We sell household appliances under our own brand and have them made under contract. Our range lacks a robot vacuum that also wipes the floor, for flats with pets, and we ask for a design.

1. It passes under furniture 110 mm off the floor, and turns round between chair legs 400 mm apart.
2. It weighs at most 3.5 kg empty and carries 0.3 kg of dust and water. It holds at least 400 ml of dust and 80 ml of water.
3. It cleans hard floors and short-pile rugs, pet hair included, up to the skirting boards. Suction is 3,300 Pa at the highest level. Working speed is at least 0.25 m/s.
4. It crosses door sills of 16 mm and stops at stairs.
5. It maps the home and finds its way in the dark. It feels contact anywhere across its front, and on which side.
6. It runs from our spare pack: 14.4 V, 3,200 mAh, 131.6 x 37.4 x 18.8 mm. Rated power is 60 W. It runs 40 minutes at full suction and 150 at the lowest level.
7. It charges on our present dock, 19 V and 1 A. The dock's two contacts stand 78 mm apart, 48 mm behind the robot's front edge and 10 mm above the floor.
8. Exhaust passes an H13 filter. Dust must not reach the electronics.
9. Owners clean the bin, filter, main brush and mop without tools. Other wearing parts and the pack need only a screwdriver.
10. We expect 60,000 a year, at no more than 80 euros ex works.
11. The maker is an appliance contractor with a toolroom, press shop, moulding, painting and assembly lines. It has regular suppliers of die castings, turned parts, springs, textiles, rubber, foam, plating, motors, glass and circuit boards.

## Design

**Fitting between chair legs and under the sofa**

The 400 mm gap settles the outline. A square front reaches corners better, but its own corners must swing within 200 mm of the turning point. That limits it to about 282 mm wide. A round body can use nearly the whole gap, so I take a round one, 350 mm long and 348 wide. The wheels' axis lies 5 mm behind the centre, so the bumper sweeps a circle of 362 mm.

The price of a round body is the room's corner, which lies 246 mm from the centre (174 x 1.414). Two side brushes at 141 mm from the centre reach 84 mm further, to 225. About 20 mm of each corner stays unswept.

For mapping I compare a camera with a laser scanner. A camera would save the 20 mm turret, but it needs light. The scanner works in the dark, and the height allows it. Fan, duct and scanner stack up in the middle: the fan from 17.4 to 43 mm above the floor, the duct from 47.5 to 64, the scanner's body from 65, and the turret's cap at 100.

**Wheels that stay on the floor**

A full robot weighs 3.4 kg. With a drag of a quarter of its weight, for rug and wet cloth, it needs 8.3 N, or 0.14 N m at each 68 mm wheel. A 3 W motor at 4,800 rpm gives 6 mN m. Three spur stages (52:12, 48:12, 42:13) make 56 to 1, so 0.23 N m arrives at 70 % efficiency; I count on 0.2. The speed is 86 rpm, or 0.3 m/s.

At the 0.8 N m peak the last wheel's teeth carry 48 N (0.8 / 0.0168). Over 4.2 mm of face, module 0.8 and a form factor of 0.35, that is about 40 MPa. Nylon yields at about 80 MPa dry but 45 moist, which leaves little for shocks and nothing for a duty, so the motor driver limits the current. Moist gears must be tested at that limit, and it must be lowered or the face widened if they fail. Nylon and acetal gears alternate. The cases are glass-filled nylon, which holds the centre distances, and the axle runs in two ball bearings.

Fixed wheels would be cheaper. But the wires under the main brush hang 1.6 mm above the floor, so a 16 mm sill there lifts the body by 14.4 mm and fixed wheels would spin in the air. Each wheel therefore hangs on a 56 mm arm that drops 27 degrees, or 25.4 mm. A tension spring pulls on a 31 mm horn; for 9 N at the tyre it needs about 16 N (9 x 56 / 31). A switch reports the wheel only after 22.5 mm of drop, so that a sill doesn't stop the robot.

The bumper's underside clears the floor by 18.5 mm. A sill passes under it and meets a ramp of 42 degrees on the nose, or 50 degrees round the front drop sensor. With friction of 0.3, each newton resting on the nose takes 1.7 N of push on the first ramp and 2.3 on the second. That asks for a run-up, not a crawl. The caster's cup hangs 3 mm under the belly, and its rim, at 56 degrees and more, must be made flatter.

**Lifting hair and keeping dust off the boards**

The main brush is a core with four rubber blades, which shed hair more easily than bristles. It is 42.6 mm across and bends 0.8 mm against the floor. A floating brush deck would follow rugs better, but it needs a flexible air joint and more parts; the price decides for a fixed one. A 12 W motor at 8,600 rpm drives the brush through a gear and a toothed belt, 7.2 to 1 in all. That gives 1,190 rpm and, at 70 % efficiency, about 0.067 N m, against 0.064 for an assumed 3 N of drag at the blades. That is too close for a guess: the drag must be measured on rugs, and a higher one needs a stronger motor. The driver limits it to 0.16 N m, or 25 N in the belt.

Air carries dirt through a flap into the rear bin, up through the filter, and along the duct to a bought 3,300 Pa fan. The fan could simply blow into the body, but any leak past the filter would then settle on the boards. A second, sealed duct leads round the left wheel to a grille in the flank. The fan stands on foam, and its one screw passes through a rubber grommet.

The bin slides out to the rear with the mop in place. Its plan of 163 cm2 by 40 mm is 0.65 litre; less the filter's well, the latch and the raised heel, about half a litre remains. Its whole front opens as a door.

A pump would meter the water, but it brings a hose, a lead and a driver. I let three felt wicks feed the cloth instead. The tank is 5.6 mm deep inside, so its head is 55 Pa; the air valve opens at 400. Water follows only when the cloth sucks. The owner can't set the flow.

**Feeling the furniture**

The bumper spans 185 degrees and floats on four pegs, 3.5 mm back and 2.5 to either side. Two switches turned 35 degrees outward tell left from right. Three infrared sensors at nose and flanks watch for stairs.

**Making 60,000 a year**

At this volume nearly every rigid piece is injection moulded. Chassis, top shell and bumper are PC-ABS, for knocks. Ducts, hoods and brush deck are ABS, and the bin is smoked PC, so that the owner sees the dust. Moulding asks for draft of half a degree to one degree on most walls. Hooks and windows where the mould's halves shut on each other lean 3 degrees, so they taper. One inner gear case serves both sides. Foam seals, flap, cloth and top panel are cut from sheet. Motors, scanner, fan, sensors and bearings are bought.

Most leads run from keyed sockets on one flat board in the front half. Wheel leads have slack for the arms. The top can be raised 120 mm and the bumper drawn 90 mm forward with their leads plugged in.

Assembly starts with the charging pads, pushed into the chassis from below. Then wheel modules, hoods, side drives, brush deck, fan, ducts and board go in from above. Bin, top and bumper follow. Last come pack, caster, hatch, main brush, guard, side brushes and mop, from below. The guard unlatches by hand and the brush tilts out. Each side brush has one screw, and the pack's hatch two.

**Check against the request**

- Height 110 mm: met, 100. Gap 400 mm: met, 362 swept by the body; only the side brushes' soft bristles reach further, and bend at the legs.
- Mass 3.5 kg: 3.1 by estimate; to be weighed.
- Load 0.3 kg: the bin stands on two rails, and the tank hangs on two hooks that let go at an estimated 10 N; to be tested full.
- Dust 400 ml: met, about 500. Water 80 ml: met, about 100.
- Suction: met by the fan's rating, but only while the 60 W limit below leaves the fan its full 40 W. At the drags assumed above, the other motors and the scanner draw 25 W (see running time), so the fan gets 35 at most and 3,300 Pa is missed on rugs: the buyer must choose between that and a higher rated power. At the floor, to be tested. Speed: met, 0.3 m/s.
- Hair, rugs and edges: to be tested. The fixed deck and the corners are the weak spots. The corners' last 20 mm are missed: brushes that reach 105 mm from their axes would sweep them, but 196 mm apart they would then tangle. Question to the buyer: may they stay unswept?
- Sills of 16 mm: to be tested once the rim of the caster's cup is flatter, and at working speed only; crossing from a standstill stays open and would need flatter ramps. Stairs: to be tested.
- Mapping: darkness is met by the scanner's principle, the map itself is to be tested. Contact and its side: to be tested round the whole arc. Furniture 80 to 100 mm off the floor meets the turret, which has no switch: the gyro must feel that knock, or one must be added.
- Rated 60 W: fan, wheels, side brushes and scanner are rated at 50 together. The main brush's motor adds 12, so with every motor at its rating the sum would pass 60 before the boards are counted. The controller therefore reads the pack's current and slows the fan to keep the output at 60 W: met. Even at their ratings the other motors and the scanner draw 30 W (18 / 0.7 + 4), which leaves 30 for fan and boards; the suction this leaves on rugs is to be tested.
- Running time: 46 Wh / 60 W is 46 minutes. At an estimated 1 A the lowest level would give 190. But at the drags assumed above, main brush and wheels take 15 W at their motors' shafts, or 21 from the pack at an assumed 70 % motor efficiency, side brushes and scanner 4; even without the fan that is 110 minutes, so at full brush speed 150 would be missed. At this level the controller therefore slows main brush and fan until the pack gives only 18 W (46 Wh / 2.5 h). Wheels, side brushes and scanner take 9 of them. The other 9 are for main brush, fan and boards, and the brush alone takes 16 at full speed, so this may cost hair pick-up; if so, the buyer must say whether time or hair comes first. Both times to be tested.
- Pack and dock: met in size; plug and charging to be tested. The bay is 40 by 133.6 mm and 21.8 high, and the pads' middles lie 78 mm apart, within 0.5 mm of the contacts' line. But the pads are 9.9 mm above the floor, so the contacts press by only 0.1: unless the buyer's contacts spring up further, the pads must come lower.
- H13 exhaust, and no dust on the electronics: the filter is rated so and the air way is sealed; leakage past the seals is to be tested.
- Cleaning without tools: met, as the bin's latch, door and lid, the guard and the mop all open by hand. The rest by screwdriver: met for side brushes, lip and pack, for the wheels once bumper, top and hood are off, and for the caster. Its stem and axle are pressed into the cup, so a head on the stem, above the chassis, would lock it in for good. The stem is a plain pin instead, and the edge of the pack's hatch reaches 1.4 mm under the cup's shoulder: with the hatch's two screws out, the whole caster pulls out.
- 80 euros: not costed; bought parts, mouldings and assembly must be priced before release. The passive tank, fixed deck and shared gear case serve it.

design.py (build123d, millimetres) builds the pieces and their assembly, and ends with product, the parts list, where each made piece names the folder of its shop programs. Its other words: bodies: what moves as one, the first standing still; joins: how the copies of a body hold; joints: a tree, each at 0 in the pose drawn; stops: copies that meet at the end of a range; couples: gears, screws, belts and cables; followers: pushed along until they touch; rolls: how it runs on the floor; springs: their two ends; cables: drawn only; order: each copy with the way it comes from, and how far; show: about six seconds of the product at work; along: threaded on before the wire is fixed; limbs: a latch, tab or flap that bends as part of its piece; yearly: how many are made in a year; spec: the ratings, loads, sizes and flows of such a product; drives: what moves each axis; tools: tool points with their payload. Part 1 of 4:

FILE: design.py
"""Laser-guided robot vacuum and mop. x forward, y left, z up; the origin is on the floor under the centre."""
import math

from build123d import *


# ---- Body
R = 174
BELLY, WALL = 10, 2.4
FLOOR = BELLY + WALL
SEAM, DECK, TOP, HEIGHT = 54, 78, 80, 100
CEILING = DECK - 3
FLAT_R, NOSE_R, NOTCH_Z = 144, 156.5, 33
SPLIT_X = -11.5  # where the fixed flanks end
PANEL_R, PANEL_T = 157, 2
DRAFT, SHUT_OFF = 1.0, 3.0  # the second is for the edges of windows along which one half of a mould shuts on the other
SCAR = 0.5  # the most that a gate's scar stands proud
COVE, THIN_COVE = 1.0, 0.7  # in the inside corners of walls of about 2, and of thinner ones
BELLY_LINE = [(FLAT_R, BELLY), (172, 17), (173.2, 19.5), (R, SEAM)]
PILLARS = [(131, 58), (131, -58), (27, 69), (43, -74), (17, 149), (17, -149), (-96, 133), (-96, -133)]
PILLAR_SEAT, PILLAR_TOP, RIB_TOP = 59.6, 62, 19
GRILLE_X, GRILLE_Z, GRILLE_D = range(-65, -20, 4), range(33, 50, 4), 3
LABEL = (5, 48, -49, 49)
EYE_ANGLES, EYE_Z = (0, 35, -35), 39.5  # the infrared sensors behind the window
NOSE_NOTCHES = [*[(a, 12) for a in EYE_ANGLES], (18, 28), (-18, 28), (50, 12)]  # bearing, width: for the sensors, the bumper's fingers and its lead
NOSE_BLEND, PEDESTAL_Z = 3, 9.5
SILL_CLEAR = 18.5  # an 18 mm sill passes under the bumper, and meets the ramps of nose and pedestal
NOSE_RAMP, PEDESTAL_RAMP = [(146, 9), (156.4, SILL_CLEAR)], [(148.5, PEDESTAL_Z), (155.6, 18)]
FLOOR_BLEND = 20  # inside, where a flat floor begins to rise
HOOD_NOTCHES = [(70.7, 44), (-70.7, 44)]
SIDES = (1, -1)

# ---- Pilot and clearance holes of ST2.9 and ST2.2 tapping screws
PILOT, CLEAR, POST_D = 2.3, 3.2, 6.4
SMALL_PILOT, SMALL_CLEAR = 1.75, 2.5

# ---- Bumper
BUMPER_X, BUMPER_TRAVEL, BUMPER_SWAY, BUMPER_ARC = 2, 3.5, 2.5, 185
STRIP_TOP, STRIP_SEAT, STRIP_RIM, BUMPER_BOSS_TOP = 22.2, 20.4, 19.2, 30.2
STRIP_SCREW_R, STRIP_SCREW_ANGLES = 163.5, range(-81, 82, 18)
STRIP_HOLE, STRIP_SLOT = 2.6, 3.8  # width, and length of the slots under the heads
BUMPER_INSIDE = [(171, STRIP_TOP), (170.6, SEAM), (168.4, 68), (161.5, 76)]
WINDOW_Y, WINDOW_Z, WINDOW_T, WINDOW_GAP = 134, (25.5, 51), 1.5, 0.2
OVAL_X, OVAL_Z, OVAL_W, OVAL_H = 63, 39, 20, 24
PEGS, PEG_D = [(155, 49.5), (12, 161.5)], 3
PEG_PLAY = [(0, 0), (-1.6, 2.8), (-3, 2), (-4, 0), (-3, -2), (-1.6, -2.8)]  # where a peg can go: the springs centre it in the V at the front
LUG_Z = (22.5, 25.5)
BUMP_SPRING_Y, BUMP_SPRING_Z, BUMP_SPRING_X = 28, 38.5, (151.3, 169.3)
BUMP_SWITCH, BUMP_ANGLE = (143, 42, 34), 35  # turned outward, so that each switch feels its own flank
SWITCH_PITCH, SWITCH_H = 6.5, 5.8
SWITCH_PEG, SWITCH_PILOT = 1.9, 1.6  # a peg in one hole, a screw in the other
LEVER_PIVOT, LEVER_REACH, LEVER_SWING = (4, -5.4), 9.1, 16  # the lever's tip goes from 9.1 to 5.6, and switches at 8 +-0.4

# ---- Turret and keys
COLLAR_R, HEAD_HOLE_R, TURRET_POST_R = 43.5, 33, 37.5
TURRET_POSTS = [(TURRET_POST_R * math.cos(a), TURRET_POST_R * math.sin(a)) for a in map(math.radians, (45, 135, 225, 315))]
SCANNER_EARS, SCANNER_Z = [(x, y) for x in (32, -32) for y in (32, -32)], 69
KEY_X, KEY_L, KEY_W, KEY_PITCH, KEY_BEND = 103, 54, 19.5, 34, 2.8
KEY_BOARD_Z, KEY_BOARD_SCREW_Y, BOARD_T, BEZEL_TAB_Z = 69.4, 12, 1.6, DECK - 1.2

# ---- Wheel modules; in an arm's frame x is forward and z points outboard
WHEEL_R, TYRE_W, TREADS, RIM_R = 34, 19, 20, 29.5
PIVOT_X, ARM_Y, ARM_DROP = 51, 124.6, 27
STAGES = [(0.5, 12, 52), (0.6, 12, 48), (0.8, 13, 42)]  # module, pinion, wheel: 56 to 1
SHIFT, BACKLASH = 0.3, 0.08
GEAR_X = [-sum(m * (a + b) / 2 for m, a, b in STAGES[:k]) for k in (1, 2, 3)]
ARM_L = -GEAR_X[2]
AXLE_X = PIVOT_X - ARM_L
TYRE_Z, CAP_R, CAP_T = -10.1, 27.1, 1.6
CAP_CATCH_Z, CAP_HOOKS = -0.5, (30, 150, 270)
CASE_SEAM, CASE_T, CASE_FLOOR, CASE_WALL = 9, 16, 1.8, 2
CASE_NOSE_R, CASE_TAIL_R, TRUNNION_R, STUB_R = 14.2, 20.5, 13.6, 4
CASE_WAIST_X = -42
CASE_SCREWS = [(9.5, 0), (CASE_WAIST_X, 16.2), (CASE_WAIST_X, -16.2)]
HORN_L, HORN_W, HORN_T = 31, 7, 3
SPRING_Y, SPRING_POST_X = ARM_Y + CASE_SEAM + HORN_T / 2, -22
HOOD_LOW, HOOD_HIGH, HOOD_WALL, HOOD_EAR_T = 57.7, 71.5, 1.9, 3
HOOD_EARS = [(-48, 115), (36, 147.3), (28, 96.5)]
WELL = (-41, -27, 35.6, 66, 102.8, 124.3, 141)  # tyre rear, arm rear, tyre front, arm front, inner, saddle, outer
SLOT_FRONT = 49
LIFT_LUG, LIFT_LUG_D = (2.5, 28), 3.6  # on the horn, ahead of and above the pivot
# Only the hanging arm reaches the lever: it switches at 22.5 of the wheel's 25.4 of drop, and is then pressed on to 6.5
LIFT_SWITCH = (PIVOT_X + LIFT_LUG[0] * math.cos(math.radians(ARM_DROP)) - LIFT_LUG[1] * math.sin(math.radians(ARM_DROP)) - LIFT_LUG_D / 2 - 6.5, 122)
WHEEL_MOTOR = (24.4, 30.8, 6.4, 3, 17)  # RK-370: can, length, boss, screw, screw pitch
ROLLER_MOTOR = (27.7, 38, 10, 2.5, 16)  # RS-385
WHEEL_SHAFT, ROLLER_SHAFT = 2, 2.3  # of the RK-370 and the RS-385

# ---- Caster
CASTER_X, CASTER_WELL_R, CASTER_ROOF, CASTER_BOSS_TOP = 126, 20, 34, 43
CASTER_R, CASTER_W, TRAIL, CUP_TOP = 11.5, 18, 5, 33
CASTER_LEDGE_R = 17.4  # the edge of the battery hatch, which lies under the cup's shoulder and keeps the caster in

# ---- Side brushes
BRUSH_X, BRUSH_Y, BRUSH_REACH, BRUSH_TURN = 102, 98, 84, -9
DISH_R, DISH_TOP, DISH_WALL = 29, 19.5, 2.2
SIDE_DRIVE_ANGLE, SIDE_EAR, SIDE_EAR_Z = 205, (8, 17.5), 31
TUFT_ROOT, TUFT_DROOP = (20, 8.6), 6.85

# ---- Roller, its deck, guard and drive
ROLLER_X, ROLLER_Z, ROLLER_R, ROLLER_HALF = -32, 20.5, 21.3, 76  # the floor bends the blades by 0.8
PLUG_D, PLUG_T, SOCKET_DEPTH = 22, 1, 6.5
SQUARE, SQUARE_TAPER, DRIVE_TIP = 7, 7, 11  # the driving square and its socket have one taper, so that their flats bear
BLADES, BLADE_TWIST, CORE_R = 4, -32, (11.65, 10.9)  # the blades' ends lead, and sweep toward the throat
TUNNEL_R, TUNNEL_HALF, DECK_REAR = 22.3, 79, -66.5
THROAT_HALF, THROAT_Z = 45, (24.6, 44)
DECK_HATS, HAT_Z = [(-2.8, 33), (-2.8, -33), (-60, 87), (-60, -87)], 20
GUARD = (-72, -3, 91)
MOUTH = (-53, -11, 78)
GUARD_BAR_Z, LIP_SEAT, LIP_SCREW_Z, CATCH_Z = 4.9, 8.1, 6.7, 21
LIP_CLAMP, RELEASE_RAMP = LIP_SEAT + 0.85, 0.7  # the lip is squeezed by 15 %; the rear barbs let go at 45 degrees
GUARD_HOOKS = [(GUARD[0], 48, 16, -1), (GUARD[1], 55, 10, 1)]  # edge, y, width, way the barb points
LIP_SCREWS = [(-62, y) for y in (-70, -22, 22, 70)]
WIRE_Y, WIRE_D = 27, 1.2
WIRE_PATH = [(-4.8, 9.4), (-9.3, 9.4), (-12, 5.4), (-22, 2.2), (-54.2, 2.2), (-57.2, 7.5), (-65, 7.5)]
DRIVE_Y, DRIVE_ANGLE = -82, 38
PULLEY_TEETH, BELT_SPAN = (20, 12), 29.05  # GT2 belt of 90 mm; the span is 0.15 long, which takes up the journals' play and tightens it
PULLEY_Z, BELT_W = (6.3, 13.2), 6
ROLLER_MOTOR_X = BELT_SPAN - GEAR_X[0]
DRIVE_EARS = [(20, 18), (20, -18), (63, 0)]

# ---- Air way
FAN_X, FAN_R, FAN_Z = 26, 30, (17.4, 43)
MOUNT_Z, GROMMET = (14.6, 16.2), (9, 7.4, 5.6, 1.2)  # the web that holds the fan's grommet; its flange, neck, bore and flange thickness
OUTLET = (-4, 20.5, 41, 28.5)  # the fan's: rear, front, mouth, underside
EXHAUST_PLAN = [(21, 38), (21, 88), (11, 100), (-45, 100), (-52.4, 108), (-52.4, 120), (-31, 146), (-15, 146), (-15, 180), (-72.3, 180), (-72.3, 92), (-62, 81.8), (-4.4, 81.8), (-4.4, 38)]
EXHAUST_ROOF = [(180, 53.5), (146, 53.5), (134, 62), (71, 62), (61, 51.3), (46, 43.4), (38, 43.4)]  # y, z: it dips under the scanner's motor
EXHAUST_Z, EXHAUST_WALL, EXHAUST_START, EXHAUST_EARS = 30, 1.6, 44, [(27.5, 53.5), (-77.5, 128)]
EXHAUST_R, FLANK_LEAN = 167.8, 1.3  # the duct's end leans with the flank's inside
DUCT_Z, DUCT_EARS = (47.5, 64), [(-58, 50), (-58, -50), (FAN_X, 36), (FAN_X, -36)]
DUCT_SILL, DUCT_EYE = 53, 30  # the passage's floor at the mouth backs the gasket where the filter frame's edge presses it
BAY_X, BAY_HALF, RAIL_Y, RAIL_Z, BAY_TOP = -75.3, 116, 111, 20, 66.6
BIN_X, BIN_HALF, BIN_RIM, BIN_TOP, BIN_WALL, BIN_FLAT_R, BIN_GATE_X = -78, 114.8, 52, 66, 2, 131, -121
BIN_CLIP_X, BIN_NOTCH, BIN_CLIP_Y, BIN_CLIP_Z = -102, (22, 5.2), 112, 46  # the lid's two clips and their notches
CLIP_HALF, LOOP_HALF, LUG_HALF = 8.3, 4.3, 3  # half widths: a clip's tip, its window at the top, the lug that it catches
INLET_HALF, INLET_Z = 40, (27, 39)
TUB_X, DOORWAY, DOOR_HALF = -83.8, (-96, 96, 16.5, 44.5), 104  # the tub's front, which the door closes
DOOR_PIN, DOOR_PIN_D, KNUCKLE_Y, DOOR_SWING = (-81, 48.4), 3, (104.3, 107.5), 100
DOOR_ARM, DOOR_EAR_Z, DOOR_CATCH_X, DOOR_ARM_BEND = (110.65, 25.5), BIN_WALL + 0.2, -87.45, 6  # a snap arm at each end of the door: y, z
DOOR_RIBS, DOOR_RIB_T, DOOR_RIB_COVE = [(21, 15), (43.3, 11)], 1.4, 0.5  # z and depth of two ribs in the doorway, which keep the door flat on its seal
BIN_MAGNET = (-87, -70)
FILTER = (-146, -94, 55, 43.5)  # rear, front, half width, seat
LATCH_X, LATCH_FLOOR, LATCH_Z, LATCH_TRAVEL, LATCH_HALF = -163, 21, 38, 4, 13.3

# ---- Mop
TANK_X, TANK_R, TANK_HALF, TANK_Z = -76, 171, 119, (1.8, 8.6, 9.8)
CLOTH_R, CLOTH_X, CLOTH_T, HEM_W = TANK_R - 1, TANK_X - 1.5, 1.5, 4
TANK_HOOK, TANK_CATCH_Z = (-107, 124), 19.5
TANK_HOOK_W, TANK_WINDOW = 8.8, 2.4  # a hook's root, and the window beside it
SCAR_LANE_W, SCAR_LANE_DEPTH = 8, 0.4  # with the gap over the lid it clears the scar
WICKS, FILLER = [(-100, y) for y in (-70, 0, 70)], (-135, 60)
FRONT_TAPE, TAPES = (TANK_X - 10, 0), [(-150, 0), (-122, 80), (-122, -80)]

# ---- Electrics
BAY = (63.3, 103.3, 66.8, 33.4)  # battery bay: rear, front, half width, roof
HATCH_T, HATCH_SCREW, HATCH_TAB_Y, BAY_WINDOW = 1.6, (107.8, 24.5), 40, 16
PACK_SOCKET, PACK_PAD_T = (44, -HATCH_TAB_Y, 30.5), 4.5  # behind a window of the bay
PAD_X, PAD_Y, PAD_L, PAD_W, PAD_T, PAD_Z, PAD_TAB = 128.5, 39, 18, 21, 0.4, 9.9, 6
CLIFF_R, CLIFF_ANGLES, CLIFF_L, CLIFF_W, CLIFF_FACE, CLIFF_TOP = 150.8, (0, 57.5, -57.5), 20, 6, 16.5, 25.5
BOARD_Z, BOARD_SCREWS = 47, [(x, s * y) for x, y in ((70, 59), (98, 59), (132, 14)) for s in SIDES]
BOARD_OUTLINE = [(64, -66), (116, -66), (122, -48), (139, -44), (139, 44), (122, 48), (116, 66), (64, 66)]
KEY_BOARD = (-27, 27, -16, 16)
SPEAKER = (-60, -141, 24)
SOCKETS = {  # on the main board: x, y and the direction of the row of pins
    "battery": (69.5, -29, 90), "roller": (68.5, -16, 90), "fan": (68.5, -4.5, 90), "scanner": (68.5, 9, 90), "speaker": (68.5, 22, 90),
    "keys": (86, -24, 0), "wall sensor": (104, 47, 90), "front sensor": (134.5, 0, 90), "front drop": (127, 0, 90), "bin": (119.5, 0, 90),
    **{f"{side} {name}": (x, s * y, angle) for side, s in (("left", 1), ("right", -1)) for name, x, y, angle in (
        ("wheel", 68.5, 46, 90), ("lift", 79, 61, 0), ("brush", 88, 61, 0), ("drop", 108.5, 61, 0), ("pad", 113, 47, 90), ("bump", 134.5, 36, 90), ("sensor", 134.5, 25, 90))}}
KEY_SOCKET, SCANNER_SOCKET, EYE_SOCKET = (-KEY_PITCH / 2, -12.5), (38, 9, 68.5), (152, 0, 48)


# ---------------------------------------------------------------- Sketches and features

def polar(r, degrees, x=0, y=0):
    return x + r * math.cos(math.radians(degrees)), y + r * math.sin(math.radians(degrees))


def both(x, y):
    return [(x, y), (x, -y)]


def disc(d, *at):
    with BuildSketch() as s:
        with Locations(*(at or [(0, 0)])):
            Circle(d / 2)
    return s.sketch


def rect(x0, x1, y0, y1, r=0):
    with BuildSketch() as s:
        with Locations(((x0 + x1) / 2, (y0 + y1) / 2)):
            RectangleRounded(abs(x1 - x0), abs(y1 - y0), r) if r else Rectangle(abs(x1 - x0), abs(y1 - y0))
    return s.sketch


def figure(points, r=0):
    with BuildSketch() as s:
        Polygon(*points, align=None)
        if r:
            fillet(s.vertices(), r)
    return s.sketch


def stadium(length, width, at=(0, 0), angle=0):
    with BuildSketch() as s:
        with Locations(at):
            SlotOverall(length, width, rotation=angle)
    return s.sketch


def merged(*sketches, less=()):
    with BuildSketch() as s:
        for sketch in sketches:
            add(sketch)
        for sketch in less:
            add(sketch, mode=Mode.SUBTRACT)
    return s.sketch


def grown(sketch, by, kind=Kind.INTERSECTION):
    with BuildSketch() as s:
        add(sketch)
        if by:
            offset(amount=by, kind=kind)
    return s.sketch


def paired(sketch):
    """A sketch and its mirror image on the other side of the x axis."""
    with BuildSketch() as s:
        add(sketch)
        mirror(about=Plane.XZ)
    return s.sketch


def hull(*circles):
    """The outline stretched round circles (x, radius) that stand in a row."""
    with BuildSketch() as s:
        for (a, ra), (b, rb) in zip(circles, circles[1:]):
            lean = math.degrees(math.acos((ra - rb) / (b - a)))
            Polygon(polar(ra, -lean, a), polar(rb, -lean, b), polar(rb, lean, b), polar(ra, lean, a), align=None)
        for x, r in circles:
            with Locations((x, 0)):
                Circle(r)
    return s.sketch


def prism(sketch, z0, z1, draft=DRAFT, plane=Plane.XY):
    """The sketch at z0, extruded to z1 and narrowing by the draft on its way."""
    with BuildPart() as p:
        extrude(sketch, amount=abs(z1 - z0), taper=draft)
    solid = p.part if z1 > z0 else p.part.mirror(Plane.XY)
    return solid.moved(plane.location * Location((0, 0, z0)))


def boss(sketch, z0, z1, draft=DRAFT, plane=Plane.XY):
    add(prism(sketch, z0, z1, draft, plane))


def pocket(sketch, z0, z1, draft=DRAFT, plane=Plane.XY):
    add(prism(sketch, z0, z1, draft, plane), mode=Mode.SUBTRACT)


def trim(sketch, z0, z1, draft=DRAFT, plane=Plane.XY):
    add(prism(sketch, z0, z1, draft, plane), mode=Mode.INTERSECT)


def holes(d, z0, z1, *at):
    pocket(disc(d, *at), z0, z1, 0)


def lead_in(d, z, way, *at, size=0.4):
    """A chamfer at the mouth z of holes that run on toward way."""
    pocket(disc(d + 2 * size, *at), z, z + way * (size + 0.1), 45)


def corners(part, way):
    """The edges at which faces meet at 30 degrees or more: 1 gives the outside ones, -1 the inside ones."""
    sides = {}
    for face in part.faces():
        for edge in face.edges():
            sides.setdefault(edge, []).append((edge.tangent_at(0.5), face.normal_at(edge.position_at(0.5))))
    return ShapeList(edge for edge, ((along, first), *others) in sides.items() if others and way * first.cross(others[0][1]).dot(along) > 0.5)


def cove(part, radius=COVE, where=lambda middle: True):
    """Rounds the inside corners of the part that is being built."""
    fillet([edge for edge in corners(part, -1) if where(edge.position_at(0.5))], radius)


def rounded(room, radius, where):
    """A room whose edges are rounded, so that it leaves coves in the piece that it is cut from."""
    with BuildPart() as p:
        add(room)
        fillet([edge for edge in corners(p.part, 1) if where(edge.position_at(0.5))], radius)
    return p.part


def turned(points, at=(0, 0), arc=360, blend=0):
    """A profile of (radius, z) revolved about an upright axis; a part of a turn is centred on +x, and a blend rounds the second corner."""
    with BuildPart() as p:
        with BuildSketch(Plane.XZ.rotated((0, 0, -arc / 2 if arc < 360 else 0))) as s:
            Polygon(*points, align=None)
            if blend:
                fillet(s.vertices().sort_by_distance((*points[1], 0))[0], blend)
        revolve(axis=Axis.Z, revolution_arc=arc)
    return p.part.moved(Location(at))


def capped(line):
    """A line of (radius, z), closed to the axis at both ends."""
    return [(0, line[0][1]), *line, (0, line[-1][1])]


def mirrored(part):
    with BuildPart() as p:
        add(part.mirror(Plane.XZ))
    return p.part


def teeth(module, count, shift, tooth_at):
    """A 20 degree involute gear with a tooth at the given angle."""
    pitch, pressure = module * count / 2, math.radians(20)
    base, tip, root = pitch * math.cos(pressure), pitch + module * (1 + shift), pitch - module * (1.25 - shift)
    involute = lambda a: math.tan(a) - a
    thickness = module * (math.pi / 2 + 2 * shift * math.tan(pressure)) - BACKLASH
    half = lambda r: math.degrees(thickness / (2 * pitch) + involute(pressure) - involute(math.acos(min(base / r, 1))))
    start = max(base, root)
    radii = (start, (start + tip) / 2, tip)
    gap = (start, root) if start > root else (start,)
    with BuildLine() as tooth:
        ThreePointArc(*[polar(r, -half(r)) for r in radii])
        Line(polar(tip, -half(tip)), polar(tip, half(tip)))
        ThreePointArc(*[polar(r, half(r)) for r in radii])
        Polyline(*[polar(r, half(start)) for r in gap], *[polar(r, 360 / count - half(start)) for r in gap[::-1]])
    with BuildSketch() as s:
        make_face([edge.rotate(Axis.Z, tooth_at + k * 360 / count) for k in range(count) for edge in tooth.edges()])
    return s.sketch


def pinion_teeth(stage):
    return teeth(STAGES[stage][0], STAGES[stage][1], SHIFT, 180)


def wheel_teeth(stage):
    return teeth(STAGES[stage][0], STAGES[stage][2], -SHIFT, 180 / STAGES[stage][2])


def pulley_r(count):
    return count / math.pi - 0.254  # GT2 outside radius


def pulley_teeth(count):
    with BuildSketch() as s:
        Circle(pulley_r(count))
        with PolarLocations(pulley_r(count) - 0.2, count):
            Circle(0.56, mode=Mode.SUBTRACT)
    return s.sketch


def regular(across_flats, sides):
    with BuildSketch() as s:
        RegularPolygon(across_flats / 2, sides, major_radius=False, rotation=180 / sides)
    return s.sketch


# ---------------------------------------------------------------- Places

ARMS = [Location((PIVOT_X, s * ARM_Y, WHEEL_R), (-90 * s, 0, 0)) for s in SIDES]
WHEELS = [arm * Location((-ARM_L, 0, TYRE_Z)) for arm in ARMS]
ROLLER = Location((ROLLER_X, 0, ROLLER_Z), (90, 0, 0))
PULLEY = ROLLER * Location((0, 0, -DRIVE_Y))
DRIVE = PULLEY * Location((0, 0, 0), (0, 0, DRIVE_ANGLE))
DRIVE_SEATS = [(p.X, p.Z) for p in ((DRIVE * Location(ear)).position for ear in DRIVE_EARS[:2])]
SIDE_DRIVES = [Location((BRUSH_X, s * BRUSH_Y, 0), (0, 0, s * SIDE_DRIVE_ANGLE)) for s in SIDES]
BRUSHES = [Location((BRUSH_X, s * BRUSH_Y, 0), (0, 0, s * BRUSH_TURN)) for s in SIDES]
SIDE_POSTS = [(p.X, p.Y) for p in ((drive * Location(ear)).position for drive in SIDE_DRIVES for ear in both(*SIDE_EAR))]
STRIP_SCREWS = [polar(STRIP_SCREW_R, a, BUMPER_X) for a in STRIP_SCREW_ANGLES]
BUMP_SCREWS, BUMP_PEGS = (both(*polar(k * SWITCH_PITCH / 2, BUMP_ANGLE + 90, *BUMP_SWITCH[:2])) for k in SIDES)
LIFT_PEG, LIFT_SCREW = ((LIFT_SWITCH[0], LIFT_SWITCH[1] + k * SWITCH_PITCH / 2) for k in SIDES)
BUMP_SWITCHES, LIFT_SWITCHES = ([Location((x, y, z), (0, 0, angle)), Location((x, -y, z + SWITCH_H), (180, 0, angle))]
                                for x, y, z, angle in ((*BUMP_SWITCH, BUMP_ANGLE), (*LIFT_SWITCH, HOOD_LOW, 0)))
EYES = [Location((0, 0, 0), (0, 0, a)) for a in EYE_ANGLES]
WALL_SOCKET = (*polar(165, 66.5, BUMPER_X), OVAL_Z + 9)
HOOD_SCREWS = [(x, s * y) for s in SIDES for x, y in HOOD_EARS]
TUFTS = [Location((0, 0, 0), (0, 0, a)) * Location((TUFT_ROOT[0], 0, TUFT_ROOT[1]), (0, TUFT_DROOP, 0)) for a in (0, 120, 240)]


# ---------------------------------------------------------------- Chassis

def front_cutter(profile, x, blend=0):
    """What lies outside a profile in the bumper's part of the round, ahead of x; its two ends have a degree of draft to the sides."""
    with BuildPart() as p:
        add(turned([*profile, (190, profile[-1][1]), (190, profile[0][1])], blend=blend))
        trim(figure([(x + 2.3, 0), (x - 1.2, -200), (200, -200), (200, 200), (x - 1.2, 200)]), 8, 90, 0.9)
    return p.part


def chassis_room(grow=0.0):
    with BuildPart() as p:
        add(turned(capped([(143.7, FLOOR - grow), (170 + grow, 19 - grow), (170.8 + grow, 20.3), (171.6 + grow, SEAM + 1)]), blend=FLOOR_BLEND))
        add(front_cutter([(144.6 + grow, 11), (154 + grow, 19.6), (154.6 + grow, 70)], SPLIT_X - WALL + grow), mode=Mode.SUBTRACT)
    return p.part


def chassis_envelope():
    with BuildPart() as p:
        add(turned(capped([*BELLY_LINE[:-1], (R + 0.37, SEAM + 16)])))
        nose = front_cutter([*NOSE_RAMP, (NOSE_R, LUG_Z[0] + 1.1), (155.8, 71)], SPLIT_X, NOSE_BLEND)
        add(rounded(nose, COVE, lambda at: at.X < 0 and abs(at.Y) < NOSE_R), mode=Mode.SUBTRACT)
        # The pedestal round the front drop sensor, whose ramp runs out in the nose's
        with BuildPart():
            boss(figure([(134, -17.5), (NOSE_R, -13), (NOSE_R, 13), (134, 17.5)], 2), SILL_CLEAR, PEDESTAL_Z - 1, 3)
            add(turned(capped(PEDESTAL_RAMP)), mode=Mode.INTERSECT)
    return p.part


def footed(*walls, domes=(), radius=COVE):
    """Walls or bosses (sketch, top, draft) and domes that stand on the chassis's floor, with a cove round their feet and a slab that lies just inside the floor."""
    with BuildPart() as p:
        add(turned(capped([(143.7, FLOOR - 0.05), (196.3, 25.55), (196.3, BELLY - 0.5)]), blend=FLOOR_BLEND))
        for sketch, top, draft in walls:
            boss(sketch, BELLY + 0.6, top, draft)
        for dome in domes:
            add(dome)
        cove(p.part, radius, lambda at: at.Z > BELLY)
        trim(disc(2 * R + 2), 0, TOP, 0)
    return p.part


def dish(grow):
    """The hollow in which a side brush turns."""
    with BuildPart() as p:
        with BuildSketch(Plane.XZ):
            with BuildLine():
                Polyline((DISH_R + 0.7 + grow, 9), (0, 9), (0, DISH_TOP + grow), (13, DISH_TOP + grow))
                TangentArc((13, DISH_TOP + grow), (DISH_R + 0.7 + grow, 9), tangent=(1, -0.08))
            make_face()
        revolve(axis=Axis.Z)
    return p.part


def well(grow, r=0):
    tyre_rear, arm_rear, tyre_front, arm_front, inner, saddle, outer = WELL
    return figure([(tyre_rear - grow, inner - grow), (tyre_front + grow, inner - grow), (tyre_front + grow, saddle - grow), (arm_front + grow, saddle - grow),
                   (arm_front + grow, outer - 2 + 0.4 * grow), (arm_front - 2 + 0.4 * grow, outer + grow), (arm_rear - grow, outer + grow),
                   (arm_rear - grow, saddle + 1 + grow), (tyre_rear - grow, saddle + 1 + grow)], r)


def pivot_seats(side):
    """Half bores for an arm's two trunnions."""
    with BuildPart() as p:
        for r, y0, y1 in ((TRUNNION_R, ARM_Y - 4.5, ARM_Y + 1), (STUB_R, ARM_Y + CASE_T - 1, ARM_Y + CASE_T + 3.6)):
            boss(disc(2 * r + 0.2, (PIVOT_X, WHEEL_R)), -side * y0, -side * y1, 0, Plane.XZ)
    return p.part


def hatch_outline(grow):
    return merged(rect(BAY[0] + 0.2 - grow, 105 + grow, -68.5 - grow, 68.5 + grow, 1.5), rect(100, 112.5 + grow, -31 - grow, 31 + grow, 3))


def cliff_windows(grow):
    return merged(*[stadium(CLIFF_L + 2 * grow, CLIFF_W + 2 * grow, polar(CLIFF_R, a), a + 90) for a in CLIFF_ANGLES])


def grille():
    return disc(GRILLE_D, *[(x, z) for x in GRILLE_X for z in GRILLE_Z])


def notches(places):
    return merged(*[rect(149.5, 161, -width / 2, width / 2).rotate(Axis.Z, bearing) for bearing, width in places])


def floor_ribs():
    along = [(-0.5, 56, 47), (-0.5, 62, 60), (104.5, 146, 70), (-74, -42.5, 107), (-120, -74, 141)]
    across = [(8, 30, 101), (27.5, 47, 97), (43, 47, 122.5), (56, 47, 122.5), (-84, 117, 160), (-36, 126.5, 175), (-20, 142.5, 175), (-116, 117, 140)]
    return paired(merged(*[rect(x0, x1, y - 0.75, y + 0.75) for x0, x1, y in along], *[rect(x - 0.75, x + 0.75, y0, y1) for x, y0, y1 in across]))


def make_chassis():
    low = BELLY + 0.6
    bay_rear, bay_front, bay_half, bay_roof = BAY
    socket_x, socket_y, socket_z = PACK_SOCKET
    rear_ear, outer_ear, inner_ear = HOOD_EARS
    flank_x, flank_y = PILLARS[4]
    bin_bay = rect(-145, BAY_X + WALL, -BAY_HALF - WALL, BAY_HALF + WALL, 2)
    with BuildPart() as room:
        add(chassis_room())
        pocket(merged(bin_bay, rect(-190, -140, -110, 110)), low, SEAM + 2, 0.55)
    with BuildPart() as p:
        # Floor, flanks, the notched wall behind the bumper, and the bin bay's walls
        boss(disc(2 * R + 4), BELLY - 1, SEAM, 0)
        add(rounded(room.part, COVE, lambda at: RAIL_Z + 5 < at.Z < SEAM), mode=Mode.SUBTRACT)
        add(footed((bin_bay, RAIL_Z + 5, 0.55)))
        with BuildPart(mode=Mode.SUBTRACT):
            add(chassis_room())
            trim(rect(-190, BAY_X + 0.4, -BAY_HALF - 0.4, BAY_HALF + 0.4, 1.5), SEAM + 0.1, low, 0.55)
        pocket(notches(NOSE_NOTCHES + HOOD_NOTCHES), SEAM + 1, NOTCH_Z)
        # Wheel wells, with ties to the posts round them
        with BuildPart():
            add(footed((paired(well(WALL, 2)), WHEEL_R, 0.55)))
            pocket(paired(well(0.25, COVE)), WHEEL_R, BELLY - 1, 0.55)
            boss(paired(merged(rect(-47, -42.2, 114, 116), rect(27, 29, 97, 101.6), rect(34.5, 37.5, 142.2, 146), rect(15, 19, 142.2, 146))), low, WHEEL_R - 1, 0.55)
        # Battery bay and caster well, with the main board's posts
        with BuildPart() as battery_bay:
            add(footed((rect(bay_rear - WALL, bay_front + WALL, -bay_half - WALL, bay_half + WALL, 3), bay_roof + 2.2, 0.6)))
            boss(disc(POST_D, *BOARD_SCREWS[:4]), bay_roof + 1.5, BOARD_Z)
            cove(battery_bay.part)
        with BuildPart() as caster_well:
            add(footed((disc(2 * CASTER_WELL_R + 4, (CASTER_X, 0)), CASTER_ROOF + 2.2, 0.6)))
            boss(disc(8.4, (CASTER_X, 0)), CASTER_ROOF + 1, CASTER_BOSS_TOP)
            boss(disc(POST_D, *BOARD_SCREWS[4:]), bay_roof + 1.5, BOARD_Z)
            cove(caster_well.part)
        with BuildPart():
            boss(hatch_outline(2.2), low, 13.8, 2)
            boss(disc(11.6, *both(*HATCH_SCREW)), low, 16.4)
            boss(disc(5.2, *both(*HATCH_SCREW)), 16, 23)
        # The tall posts for top shell, hoods and ducts, and the speaker's ring
        add(footed((disc(11, *PILLARS), PILLAR_TOP + 1, 0.9), (disc(POST_D + 0.4, *both(*rear_ear), *both(*inner_ear)), WHEEL_R, 0.55),
                   (disc(POST_D + 0.4, *DUCT_EARS[2:]), DUCT_Z[0], 0.55), (disc(POST_D, *EXHAUST_EARS), EXHAUST_Z, 0.55),
                   (merged(disc(29.4, SPEAKER[:2]), less=[disc(25.1, SPEAKER[:2])]), SPEAKER[2], DRAFT)))
        # Webs fill the wedges between the flank posts and the wall behind the bumper
        boss(paired(rect(flank_x - 4.5, flank_x + 4.5, flank_y, NOSE_R)), low, SEAM, 0.55)
        # Brush dishes, and the posts for side drives, roller deck, fan and the hoods' outer ears
        with BuildPart():
            boss(disc(POST_D + 0.4, *both(*outer_ear)), low, WHEEL_R, 0.55)
            add(footed(domes=[dish(DISH_WALL).moved(Location(at)) for at in both(BRUSH_X, BRUSH_Y)], radius=2 * COVE))
            boss(disc(POST_D, *SIDE_POSTS), 17, SIDE_EAR_Z)
            boss(disc(POST_D, *DECK_HATS), low, HAT_Z)
            boss(disc(13.4, (FAN_X, 0)), low, MOUNT_Z[1])
        # Sensor sleeves, switch posts and spring seats
        with BuildPart():
            boss(cliff_windows(1.7), low, CLIFF_TOP)
            boss(merged(paired(stadium(SWITCH_PITCH + 3.2, 3.2, BUMP_SWITCH[:2], BUMP_ANGLE + 90)), disc(5.2, *BUMP_SCREWS)), low, BUMP_SWITCH[2], 0.55)
            boss(disc(SWITCH_PEG, *BUMP_PEGS), BUMP_SWITCH[2] - 1, BUMP_SWITCH[2] + 3, 0)
            holes(SWITCH_PILOT, BUMP_SWITCH[2] - 5.2, BUMP_SWITCH[2], *BUMP_SCREWS)
            boss(paired(rect(149.8, 158, BUMP_SPRING_Y - 5.3, BUMP_SPRING_Y + 5.3)), low, BUMP_SPRING_Z + 5.2, 0.55)
        # Braced cradle for the pack's socket
        with BuildPart():
            braces = [rect(socket_x - 8, socket_x + 6, socket_y + k * 6.5, socket_y + k * 8.3) for k in SIDES]
            add(footed((merged(rect(socket_x - 1, socket_x + 1, socket_y - 7, socket_y + 7), *braces), socket_z + 3, 0.55), radius=THIN_COVE))
            pocket(rect(socket_x - 2, socket_x + 2, socket_y - 5.15, socket_y + 5.15), socket_z + 3.2, socket_z - 2.65)
        # The bin's rails, the catches for guard and tank, and floor ribs
        with BuildPart():
            boss(paired(rect(-180, BAY_X + 1, RAIL_Y, RAIL_Y + 2.2)), low, RAIL_Z)
            for edge, y, width, way in GUARD_HOOKS:
                boss(paired(rect(edge + way * 0.1, edge + way * 2.2, y - width / 2 - 2, y + width / 2 + 2)), low, CATCH_Z, 0.55)
            boss(paired(rect(TANK_HOOK[0] - 5, TANK_HOOK[0] + 5, TANK_HOOK[1] + 0.2, TANK_HOOK[1] + 2.4)), low, TANK_CATCH_Z, 0.55)
            boss(floor_ribs(), low, RIB_TOP, 0.55)
        add(footed((floor_ribs() & rect(-75, 65, -125, 125), RIB_TOP, 0.55), radius=THIN_COVE))
        add(chassis_envelope(), mode=Mode.INTERSECT)
        # A lip ahead of each tyre
        boss(paired(rect(WELL[2] + 0.3, WELL[2] + 2.3, WELL[4] - 1, WELL[5] - 2)), low, BELLY - 1.6, 3)
        # Lugs on which the bumper floats
        with BuildPart():
            boss(paired(merged(rect(143, 165, 42.5, 56.5), rect(3, 17.5, 150, 170))), *LUG_Z, 0)
            trim(merged(disc(336.4), less=[disc(311)]), LUG_Z[0] - 1, LUG_Z[1] + 1, 0)
        # Openings for the bumper's pegs, the bin, the throat, the roller and the hooks
        with BuildPart(mode=Mode.SUBTRACT):
            boss(paired(merged(*[grown(figure(PEG_PLAY), PEG_D / 2, Kind.ARC).moved(Location(peg)) for peg in PEGS])), STRIP_TOP, LUG_Z[1] + 1, 0)
            boss(rect(-190, BAY_X, -RAIL_Y, RAIL_Y), BELLY - 1, RAIL_Z, 0.55)
            boss(rect(-190, -110, -BAY_HALF - 0.1, BAY_HALF + 0.1), SEAM + 1, RAIL_Z, 0.55)
            boss(rect(BAY_X - 2, BAY_X + 4, -THROAT_HALF - 0.9, THROAT_HALF + 0.9), SEAM + 1, THROAT_Z[0] - 0.3)
            boss(merged(rect(DECK_REAR, ROLLER_X + 22, -TUNNEL_HALF, TUNNEL_HALF), rect(ROLLER_X - 6, ROLLER_X + 6, 70, 87.4)), BELLY - 0.2, FLOOR + 0.2, 0)
            boss(rect(ROLLER_X - 7, ROLLER_X + 8, -98.5, -TUNNEL_HALF + 1), FLOOR + 0.2, BELLY + 1, 2)
            for edge, y, width, way in GUARD_HOOKS:
                boss(paired(rect(edge + way * 0.1, edge - way * 2.3, y - width / 2 - 0.3, y + width / 2 + 0.3)), BELLY - 0.2, FLOOR + 0.2, 0)
            boss(paired(rect(TANK_HOOK[0] - 4.3, TANK_HOOK[0] + 4.3, TANK_HOOK[1] - 2.3, TANK_HOOK[1] + 0.2)), BELLY, TANK_CATCH_Z + 0.5, 0.55)
        # Wheel slots and pivot seats
        with BuildPart(mode=Mode.SUBTRACT):
            boss(paired(well(0.25, COVE)), WHEEL_R, low - 2, 0.55)
            pocket(rect(SLOT_FRONT, 80, -160, 160), 8, 20, 2)
            for side in SIDES:
                add(pivot_seats(side))
        # Hollows of the underside: battery bay and caster well
        with BuildPart(mode=Mode.SUBTRACT):
            add(rounded(prism(rect(bay_rear, bay_front, -bay_half, bay_half, 1.5), BELLY, bay_roof, 0.55), COVE, lambda at: at.Z > BELLY + 1))
            pocket(paired(merged(rect(bay_rear - 1, bay_rear + 1.3, 20, 21.6), rect(bay_front - 1.3, bay_front + 1, 45, 46.6))), bay_roof + 0.5, 16, 0.55)
            boss(hatch_outline(0.2), BELLY - 0.2, BELLY + HATCH_T, 0)
            boss(paired(stadium(15, 7.8, (HATCH_SCREW[0] - 3.6, HATCH_SCREW[1]))), BELLY, 14.4)
            boss(paired(rect(bay_rear - 5, bay_rear + 3.4, HATCH_TAB_Y - BAY_WINDOW / 2, HATCH_TAB_Y + BAY_WINDOW / 2)), bay_roof + 3, FLOOR, SHUT_OFF)
            add(rounded(prism(disc(2 * CASTER_WELL_R, (CASTER_X, 0)), PEDESTAL_Z - 0.2, CASTER_ROOF, 0.6), COVE, lambda at: at.Z > BELLY + 1))
            pocket(disc(8, (CASTER_X, 0)), CASTER_ROOF + 0.5, CUP_TOP + 0.05, 2)
        # Dishes, label field, pad beds, sensor windows and screw wells
        with BuildPart(mode=Mode.SUBTRACT):
            with Locations(*both(BRUSH_X, BRUSH_Y)):
                add(dish(0))
            boss(merged(rect(*LABEL, 4), less=[disc(12, (FAN_X, 0))]), BELLY - 0.2, BELLY + 0.4, 0)
            boss(paired(rect(PAD_X - 12, PAD_X + 12, PAD_Y - 13.5, PAD_Y + 13.5, 2)), BELLY - 0.2, PAD_Z + PAD_T, 0)
            boss(paired(merged(*[rect(PAD_X + k * 9.2, PAD_X + k * 10.3, PAD_Y - 3.3, PAD_Y + 3.3) for k in SIDES])), BELLY, FLOOR + 0.6, 0)
            boss(cliff_windows(0), BELLY - 1, CLIFF_TOP + 0.5, 0.55)
            boss(disc(7.2, *PILLARS), BELLY - 0.2, PILLAR_SEAT, 0.6)
            boss(disc(6.6, *PILLARS), PILLAR_TOP + 1.2, PILLAR_TOP, 5)
            boss(disc(GROMMET[0] + 0.6, (FAN_X, 0)), BELLY - 0.2, MOUNT_Z[0])
            # Grilles in the flanks: the exhaust's on the left, the speaker's on the right
            for side in SIDES:
                boss(grille(), -side * 180, -side * 155, 0, Plane.XZ)
            boss(disc(7.6, *[(s * BUMP_SPRING_Y, BUMP_SPRING_Z) for s in SIDES]), 158, BUMP_SPRING_X[0], 5, Plane.YZ)  # spring pockets
        # The seam, the wedge and the small recess behind each wheel
        with BuildPart(mode=Mode.SUBTRACT):
            boss(paired(merged(rect(-41, -40, 127, 155), figure([(-47, 119), (-47, 123.5), (-100, 122.5), (-100, 121.3)]))), BELLY - 1, 18, 0)
            add(turned(capped([(r, z + 0.4) for r, z in BELLY_LINE[:3]])), mode=Mode.SUBTRACT)
            boss(paired(rect(-55, -46, 129, 135)), BELLY - 0.2, BELLY + 1.2, 3)
        # Holes
        with BuildPart(mode=Mode.SUBTRACT):
            boss(disc(CLEAR, *PILLARS), BELLY, 70, 0)
            boss(disc(GROMMET[1], (FAN_X, 0)), BELLY, MOUNT_Z[1] + 1, 0)
            boss(disc(7, *both(BRUSH_X, BRUSH_Y)), DISH_TOP - 1, DISH_TOP + 3, 0)
            boss(disc(4.2, (CASTER_X, 0)), CUP_TOP - 1, CASTER_BOSS_TOP - 1.5, 0)  # blind, so that no dust rises past the stem
            boss(disc(SMALL_PILOT, *both(*HATCH_SCREW)), 14, 21.4, 0)
            for places, top, floor in ((HOOD_SCREWS, WHEEL_R, 24.5), (SIDE_POSTS, SIDE_EAR_Z, 21.5), (BOARD_SCREWS, BOARD_Z, 37.5), (DECK_HATS, HAT_Z, 11.6),
                                       (DUCT_EARS[2:], DUCT_Z[0], 38), (EXHAUST_EARS, EXHAUST_Z, 20.5)):
                boss(disc(PILOT, *places), floor, top + 1, 0)
                boss(disc(PILOT + 0.8, *places), top, top - 0.5, 45)
    return p.part


def make_battery_hatch():
    with BuildPart() as p:
        boss(merged(hatch_outline(0), less=[disc(2 * CASTER_LEDGE_R, (CASTER_X, 0))]), BELLY, BELLY + HATCH_T, 0)
        boss(disc(7.4, *both(*HATCH_SCREW)), BELLY + 1, 14.4)
        pocket(disc(5, *both(*HATCH_SCREW)), BELLY, 12.6, 2)
        holes(SMALL_CLEAR, BELLY, 15, *both(*HATCH_SCREW))
        # Tabs that hook over the floor
        x = BAY[0] + 0.2
        for s in SIDES:
            boss(figure([(x, 11), (x + 1.5, 11), (x + 1.4, 13.8), (x - 2, 13.8), (x - 2, 12.6), (x, 12.6)]), s * HATCH_TAB_Y - 5, s * HATCH_TAB_Y + 5, 0, Plane.XZ)
    return p.part


def make_charging_pad(bent=True):
    """A plated plate whose two tabs are folded over the floor."""
    t, x, rise, fold = PAD_T, PAD_L / 2, FLOOR + 0.15 - PAD_Z, 2.5
    with BuildPart() as p:
        boss(rect(-x, x, -PAD_W / 2, PAD_W / 2, 2), 0, t, 0)
        with BuildSketch(Plane.XZ):
            with BuildLine():
                if bent:
                    FilletPolyline((x - 1, t / 2), (x + 1.5 * t, t / 2), (x + 1.5 * t, rise + t / 2), (x - fold, rise + t / 2), radius=1.5 * t)
                else:
                    FilletPolyline((x - 1, t / 2), (x + 1.5 * t, t / 2), (x + 1.5 * t, rise - t + 0.75 * math.pi * t + fold), radius=1.5 * t)
            trace(line_width=t)
            mirror(about=Plane.YZ)
        extrude(amount=PAD_TAB / 2, both=True)
    return p.part


# ---------------------------------------------------------------- Top

SHELL_LINE, FLANGE_Z = [(R, SEAM), (171.5, 69), (162, 78.8), (161, TOP)], 69.4


def shell_room(grow=0.0):
    with BuildPart() as p:
        add(turned(capped([(171.77 + grow, SEAM - 1), (169.2 + grow, 68), (160.2 + grow, 77.2 + grow), (158.6, CEILING + grow)])))
        with BuildPart(mode=Mode.SUBTRACT):
            add(turned([(157 + grow, 50), (156.4 + grow, 80), (190, 80), (190, 50)]))
            trim(rect(SPLIT_X - WALL - 0.5 + grow, 200, -200, 200), 82, 48, 0.9)
    return p.part


def shell_envelope():
    with BuildPart() as p:
        add(turned(capped([*SHELL_LINE, (160, 83)])))
        with BuildPart(mode=Mode.SUBTRACT):
            add(turned([(162.5, 50), (162.5, 71.4), (158.9, 71.6), (158.6, 84), (190, 84), (190, 50)]))
            trim(rect(SPLIT_X - 0.5, 200, -200, 200), 85, 49, 0.9)
    return p.part


def make_top_shell():
    high = CEILING + 0.6
    key_stems = [(KEY_X + k * KEY_PITCH / 2, 0) for k in SIDES]
    key_posts = both(KEY_X, KEY_BOARD_SCREW_Y)
    with BuildPart() as p:
        boss(disc(2 * R + 4), SEAM, TOP, 0)
        add(shell_room(), mode=Mode.SUBTRACT)
        cove(p.part, THIN_COVE, lambda at: abs(at.Z - CEILING) < 0.1 and at.X > SPLIT_X)
        # Over the nose a skirt is left behind the bumper, with a flange under its lip
        with BuildPart(mode=Mode.SUBTRACT):
            add(turned([(158.6, 50), (159, FLANGE_Z), (190, FLANGE_Z), (190, 50)]))
            trim(rect(SPLIT_X, 200, -200, 200), 49, 70, 0.9)
        pocket(notches(HOOD_NOTCHES), SEAM - 1, HOOD_LOW + 1)
        # Bosses, the bin bay's walls, its guides and catch, and ribs
        with BuildPart() as hanging:
            boss(disc(POST_D + 0.2, *PILLARS), high, PILLAR_TOP)
            boss(disc(POST_D, *SCANNER_EARS), high, SCANNER_Z)
            boss(disc(5, *key_posts), high, KEY_BOARD_Z + BOARD_T)
            boss(merged(rect(-180, BAY_X + 2.2, -BAY_HALF - 2.2, BAY_HALF + 2.2), less=[rect(-190, BAY_X, -BAY_HALF, BAY_HALF)]), DECK - 0.5, SEAM, 0.55)
            boss(paired(merged(rect(-150, BAY_X + 1, 30, 31.5), rect(-125, BAY_X + 1, 95, 96.5))), high, BAY_TOP - 0.2)
        with BuildPart() as roots:  # their coves, on a slab that lies just inside the flat ceiling
            boss(rect(-200, 200, -200, 200), CEILING + 0.05, DECK - 0.5, 0)
            add(hanging.part)
            cove(roots.part, THIN_COVE, lambda at: at.Z > CEILING)
            trim(disc(2 * PANEL_R + 3), CEILING - 1, DECK, 0)
        boss(rect(LATCH_X - 3.8, LATCH_X - 1.25, -15, 15), high, BAY_TOP, 0.55)
        boss(paired(merged(rect(BAY_X + 1, 138, 76, 77.4), rect(58, 59.4, 0, 145), rect(-48, -46.6, 0, 100))), high, 72.5)
        add(shell_envelope(), mode=Mode.INTERSECT)
        pocket(rect(-190, -110, -BAY_HALF, BAY_HALF), SEAM - 1, BAY_TOP, 0.55)
        pocket(rect(BAY_X - 2, BAY_X + 4, -THROAT_HALF - 0.9, THROAT_HALF + 0.9), SEAM - 1, DUCT_Z[1] + 0.3)
        # Bed of the panel, and the turret's collar
        pocket(disc(2 * PANEL_R + 0.6), TOP + 0.2, DECK, 2)
        add(turned([(40.7, DECK - 1), (COLLAR_R, DECK - 1), (COLLAR_R - 0.1, 81.2), (42.6, 82), (40.9, 82)]))
        cove(p.part, THIN_COVE, lambda at: abs(at.Z - DECK) < 0.1 and math.hypot(at.X, at.Y) < COLLAR_R - 1)
        holes(2 * HEAD_HOLE_R, 70, TOP)
        holes(SMALL_CLEAR, CEILING - 0.2, DECK + 0.2, *TURRET_POSTS)
        holes(5, 70, TOP, *key_stems)
        holes(2.5, 70, TOP, *both(KEY_X, 4))
        holes(3.6, BEZEL_TAB_Z - 0.2, TOP, (KEY_X + KEY_L / 2, 0))
        holes(PILOT, PILLAR_TOP - 1, 70.5, *PILLARS)
        holes(PILOT, SCANNER_Z - 1, DECK - 1, *SCANNER_EARS)
        holes(SMALL_PILOT, KEY_BOARD_Z, DECK - 1.3, *key_posts)
        lead_in(PILOT, PILLAR_TOP, 1, *PILLARS)
    return p.part


def make_top_panel():
    with BuildPart() as p:
        boss(merged(disc(2 * PANEL_R), less=[disc(2 * COLLAR_R + 0.4), stadium(KEY_L + 0.4, KEY_W + 0.4, (KEY_X, 0))]), 0, PANEL_T, 0)
    return p.part


def make_turret_cap():
    with BuildPart() as p:
        add(turned([(0, HEIGHT), (37.9, HEIGHT), (38, 98), (39.9, 98), (41, 97), (41.1, 94), (39.3, 94), (39.2, 96), (37.6, 97.6), (0, 97.6)]))
        with PolarLocations(TURRET_POST_R, 4, start_angle=45):
            boss(stadium(6.8, 5.1, angle=90), 97.8, DECK, 0.7)
        pocket(disc(SMALL_PILOT + 0.05, *TURRET_POSTS), DECK, DECK + 7.5, 0.7)
        lead_in(SMALL_PILOT, DECK, 1, *TURRET_POSTS, size=0.3)
    return p.part


def make_turret_ring():
    with BuildPart() as p:
        add(turned([(38.1, 98), (38.1, HEIGHT), (39.6, HEIGHT), (42.4, 97.6), (42.6, 93.5), (41.65, 93.5), (41.6, 95.3), (41.15, 95.8), (41.1, 97.05), (40.05, 98)]))  # wider below, for the scar of the cap's gate
    return p.part

def bezel_reliefs():
    return prism(merged(*[rect(s * (KEY_L / 2 - 3), s * (KEY_L / 2 - 1.1), -1.7, 1.7) for s in SIDES]), DECK, TOP, SHUT_OFF)


def make_key_bezel():
    with BuildPart() as p:
        boss(stadium(KEY_L, KEY_W), DECK, TOP + 0.5, 0)
        chamfer(p.edges().group_by(Axis.Z)[-1], 0.5)
        pocket(stadium(KEY_L - 3, KEY_W - 3), DECK, TOP + 1, 0)
        pocket(rect(-1.7, 1.7, -KEY_W, KEY_W), DECK, TOP - 0.85, 0)  # traps the key's foot
        # Under the rim is room for the scar of the key's gate; its own gate is on a tab that lies in a pocket of the shell
        add(bezel_reliefs(), mode=Mode.SUBTRACT)
        boss(stadium(KEY_L, KEY_W) & rect(KEY_L / 2 - 1.1, KEY_L, -1.2, 1.2), DECK, BEZEL_TAB_Z, 0)
    return p.part


def make_key():
    """One cap on a central foot: each end bends down onto its switch."""
    with BuildPart() as p:
        boss(stadium(KEY_L - 3.6, KEY_W - 3.6), TOP - 0.9, TOP + 0.3, 0)
        # Foot, pegs and stems
        boss(rect(-1.5, 1.5, -6.5, 6.5), TOP - 0.8, DECK, 0)
        boss(rect(-1.5, 1.5, 0.4 - KEY_W / 2, KEY_W / 2 - 0.4), TOP - 0.9, DECK, 0)
        boss(disc(2.35, *both(0, 4)), DECK + 0.1, CEILING, 0)
        boss(disc(2.6, *[(k * KEY_PITCH / 2, 0) for k in SIDES]), TOP - 0.8, 73.6)
    return p.part


# ---------------------------------------------------------------- Bumper

def window_band(inset, outer, above=0.0):
    """The shell that the infrared window fills, from its floor out to outer."""
    lean = lambda z: R - 0.4 * (z - 24) / (SEAM - 24)
    with BuildPart() as p:
        add(turned([(lean(20) - WINDOW_T, 20), (lean(20) + outer, 20), (lean(60) + outer, 60), (lean(60) - WINDOW_T, 60)], (BUMPER_X, 0), 170))
        trim(rect(-WINDOW_Y + inset, WINDOW_Y - inset, WINDOW_Z[0] + inset, WINDOW_Z[1] - inset + above, 1.5), 90, 200, 0, Plane.YZ)
    return p.part


def oval(grow):
    return rect(OVAL_X - OVAL_W / 2 - grow, OVAL_X + OVAL_W / 2 + grow, OVAL_Z - OVAL_H / 2 - grow, OVAL_Z + OVAL_H / 2 + grow, 8.5 + grow)


def bumper_room(grow=0.0):
    return turned(capped([(r + grow, z) for r, z in BUMPER_INSIDE]), (BUMPER_X, 0))


def make_bumper():
    springs = [(s * BUMP_SPRING_Y, BUMP_SPRING_Z) for s in SIDES]
    (nose_x, nose_y), (flank_x, _) = PEGS
    with BuildPart() as fittings:
        # Screw bosses, ledges, switch fingers and spring pegs
        boss(merged(disc(5.4, *STRIP_SCREWS), *[stadium(9, 1.8, polar(STRIP_SCREW_R + 5, a, BUMPER_X), a) for a in STRIP_SCREW_ANGLES]), BUMPER_BOSS_TOP, STRIP_TOP, 0.6)
        boss(paired(merged(rect(nose_x - 1.5, 170, nose_y - 1, nose_y + 1), rect(flank_x + 2.5, flank_x + 4.3, 159.5, 174))), BUMPER_BOSS_TOP, LUG_Z[1] + 0.1, 0.6)
        with BuildPart():
            boss(merged(*[rect(s * 49.2, s * 56.8, 35.7, 38.1) for s in SIDES]), 169, 140, 0.6, Plane.YZ)
            pocket(paired(rect(-20, LEVER_REACH, -5, 25).rotate(Axis.Z, BUMP_ANGLE).moved(Location(BUMP_SWITCH[:2]))), 30, 45, 0)
        boss(disc(8, *springs), 173, BUMP_SPRING_X[1], DRAFT, Plane.YZ)
        boss(disc(4.4, *springs), BUMP_SPRING_X[1] + 0.1, BUMP_SPRING_X[1] - 4, 3, Plane.YZ)
        add(bumper_room(0.7), mode=Mode.INTERSECT)
    with BuildPart() as p:
        add(turned([(173.3, STRIP_TOP), (R, 24), (173.6, SEAM), (173.1, SEAM + 0.6), (171, 69), (162.4, 78.5), (161.5, 78.5), *BUMPER_INSIDE[::-1]], (BUMPER_X, 0), BUMPER_ARC))
        add(fittings.part)
        add(window_band(0, 3, SCAR - WINDOW_GAP), mode=Mode.SUBTRACT)  # the upper seam takes the scar of the window's gate
        pocket(merged(*[rect(y - 12, y + 12, EYE_Z - 4.5, EYE_Z + 4.5, 2) for _, y in (polar(172, a) for a in EYE_ANGLES)]), 120, 180, 0, Plane.YZ)
        pocket(oval(1.4), -172, -152, 4, Plane.XZ)
        holes(SMALL_PILOT, STRIP_TOP, BUMPER_BOSS_TOP - 2, *STRIP_SCREWS)
        lead_in(SMALL_PILOT, STRIP_TOP, 1, *STRIP_SCREWS, size=0.3)
    return p.part


def make_window():
    with BuildPart() as p:
        add(window_band(WINDOW_GAP, 0))
    return p.part


def make_bumper_strip():
    """Its inner rim meets the chassis's nose at the end of the travel, from ahead or from the side, and takes the knock."""
    with BuildPart() as p:
        add(turned([(157, STRIP_TOP), (157, STRIP_RIM), (160.6, STRIP_RIM), (160.9, STRIP_SEAT), (168, STRIP_SEAT), (168.4, SILL_CLEAR), (170, SILL_CLEAR), (172.77, STRIP_TOP - 1.2), (172.8, STRIP_TOP)], (BUMPER_X, 0), BUMPER_ARC))
        pocket(disc(2 * (NOSE_R + BUMPER_SWAY) + 0.04, (BUMPER_TRAVEL - BUMPER_SWAY, 0)), STRIP_RIM, STRIP_TOP, 1.1)
        # Gussets behind the outer lip
        gusset = prism(figure([(163, STRIP_SEAT + 0.2), (168.6, STRIP_SEAT + 0.2), (168.6, SILL_CLEAR + 0.3)]), -0.55, 0.55, 0, Plane.XZ)
        with Locations(*[Location((BUMPER_X, 0, 0), (0, 0, a)) for a in range(-84, 85, 6)]):
            add(gusset)
        boss(disc(PEG_D, *[at for peg in PEGS for at in both(*peg)]), STRIP_TOP - 0.1, LUG_Z[1] - 0.2, 0)
        # The two round holes at the nose locate it; the others are slots that point to the nose, and take up what the two mouldings shrink differently
        (nose_x, nose_y), *outer = [(x, y) for x, y in STRIP_SCREWS if y > 0]
        holes(STRIP_HOLE, SILL_CLEAR, STRIP_TOP, *both(nose_x, nose_y))
        pocket(paired(merged(*[stadium(STRIP_SLOT, STRIP_HOLE, (x, y), math.degrees(math.atan2(y, x - nose_x))) for x, y in outer])), SILL_CLEAR, STRIP_TOP, 0)
    return p.part


# ---------------------------------------------------------------- Wheel modules

def case_outline(grow):
    return hull((-ARM_L, CASE_TAIL_R + grow), (CASE_WAIST_X, CASE_TAIL_R + grow), (0, CASE_NOSE_R + grow))


def case_ribs():
    """Two low ribs across each edge of the case, beside the axle."""
    return paired(merged(*[rect(x - 1.2, x + 1.2, CASE_TAIL_R - 1, CASE_TAIL_R + 0.9) for x in (-ARM_L - 2.2, -ARM_L + 2.2)]))


def make_inner_case():
    """Carries the motor and the axle's bearings; the same piece serves both sides."""
    can, _, nose, screw, pitch = WHEEL_MOTOR
    axle, pins = (-ARM_L, 0), [(x, 0) for x in GEAR_X[:2]]
    with BuildPart() as p:
        boss(case_outline(0), CASE_SEAM, 0, 0.6)
        boss(case_ribs(), CASE_SEAM, 0.2, 0.6)
        boss(case_outline(-1.1), CASE_SEAM, CASE_SEAM + 1, 0)
        pocket(case_outline(-CASE_WALL), CASE_SEAM + 1, CASE_FLOOR, 0.6)
        cove(p.part, THIN_COVE, lambda at: abs(at.Z - CASE_FLOOR) < 0.1)
        # Trunnion, bearing housing, pin bosses and screw bosses
        boss(disc(2 * TRUNNION_R), 0.2, -4, 0.55)
        pocket(disc(can + 0.3), -4, 0, 0.55)
        boss(disc(19.8, axle), 0.2, -5.8)
        cove(p.part, THIN_COVE, lambda at: abs(at.Z) < 0.1 and at.X < -TRUNNION_R - 5)
        boss(disc(22.8, axle), 1, 5.2)
        boss(disc(5, pins[0]), 1, 2.3)
        boss(disc(5, pins[1]), 1, 5.5)
        boss(merged(disc(5.4, *CASE_SCREWS), rect(CASE_SCREWS[0][0], CASE_NOSE_R - 1.2, -2.7, 2.7)), 1, CASE_SEAM, 0.6)
        holes(18.9, 0.2, 6, axle)
        holes(15.9, -6, -0.8, axle)
        holes(13.8, -1, 1, axle)
        lead_in(19, 5.2, -1, axle)
        lead_in(16, -5.8, 1, axle)
        holes(2.05, 0.9, 6, *pins)
        holes(SMALL_PILOT, 1, CASE_SEAM, *CASE_SCREWS)
        holes(nose + 0.1, -1, 3)
        holes(screw + 0.3, -1, 3, *both(0, pitch / 2))
    return p.part
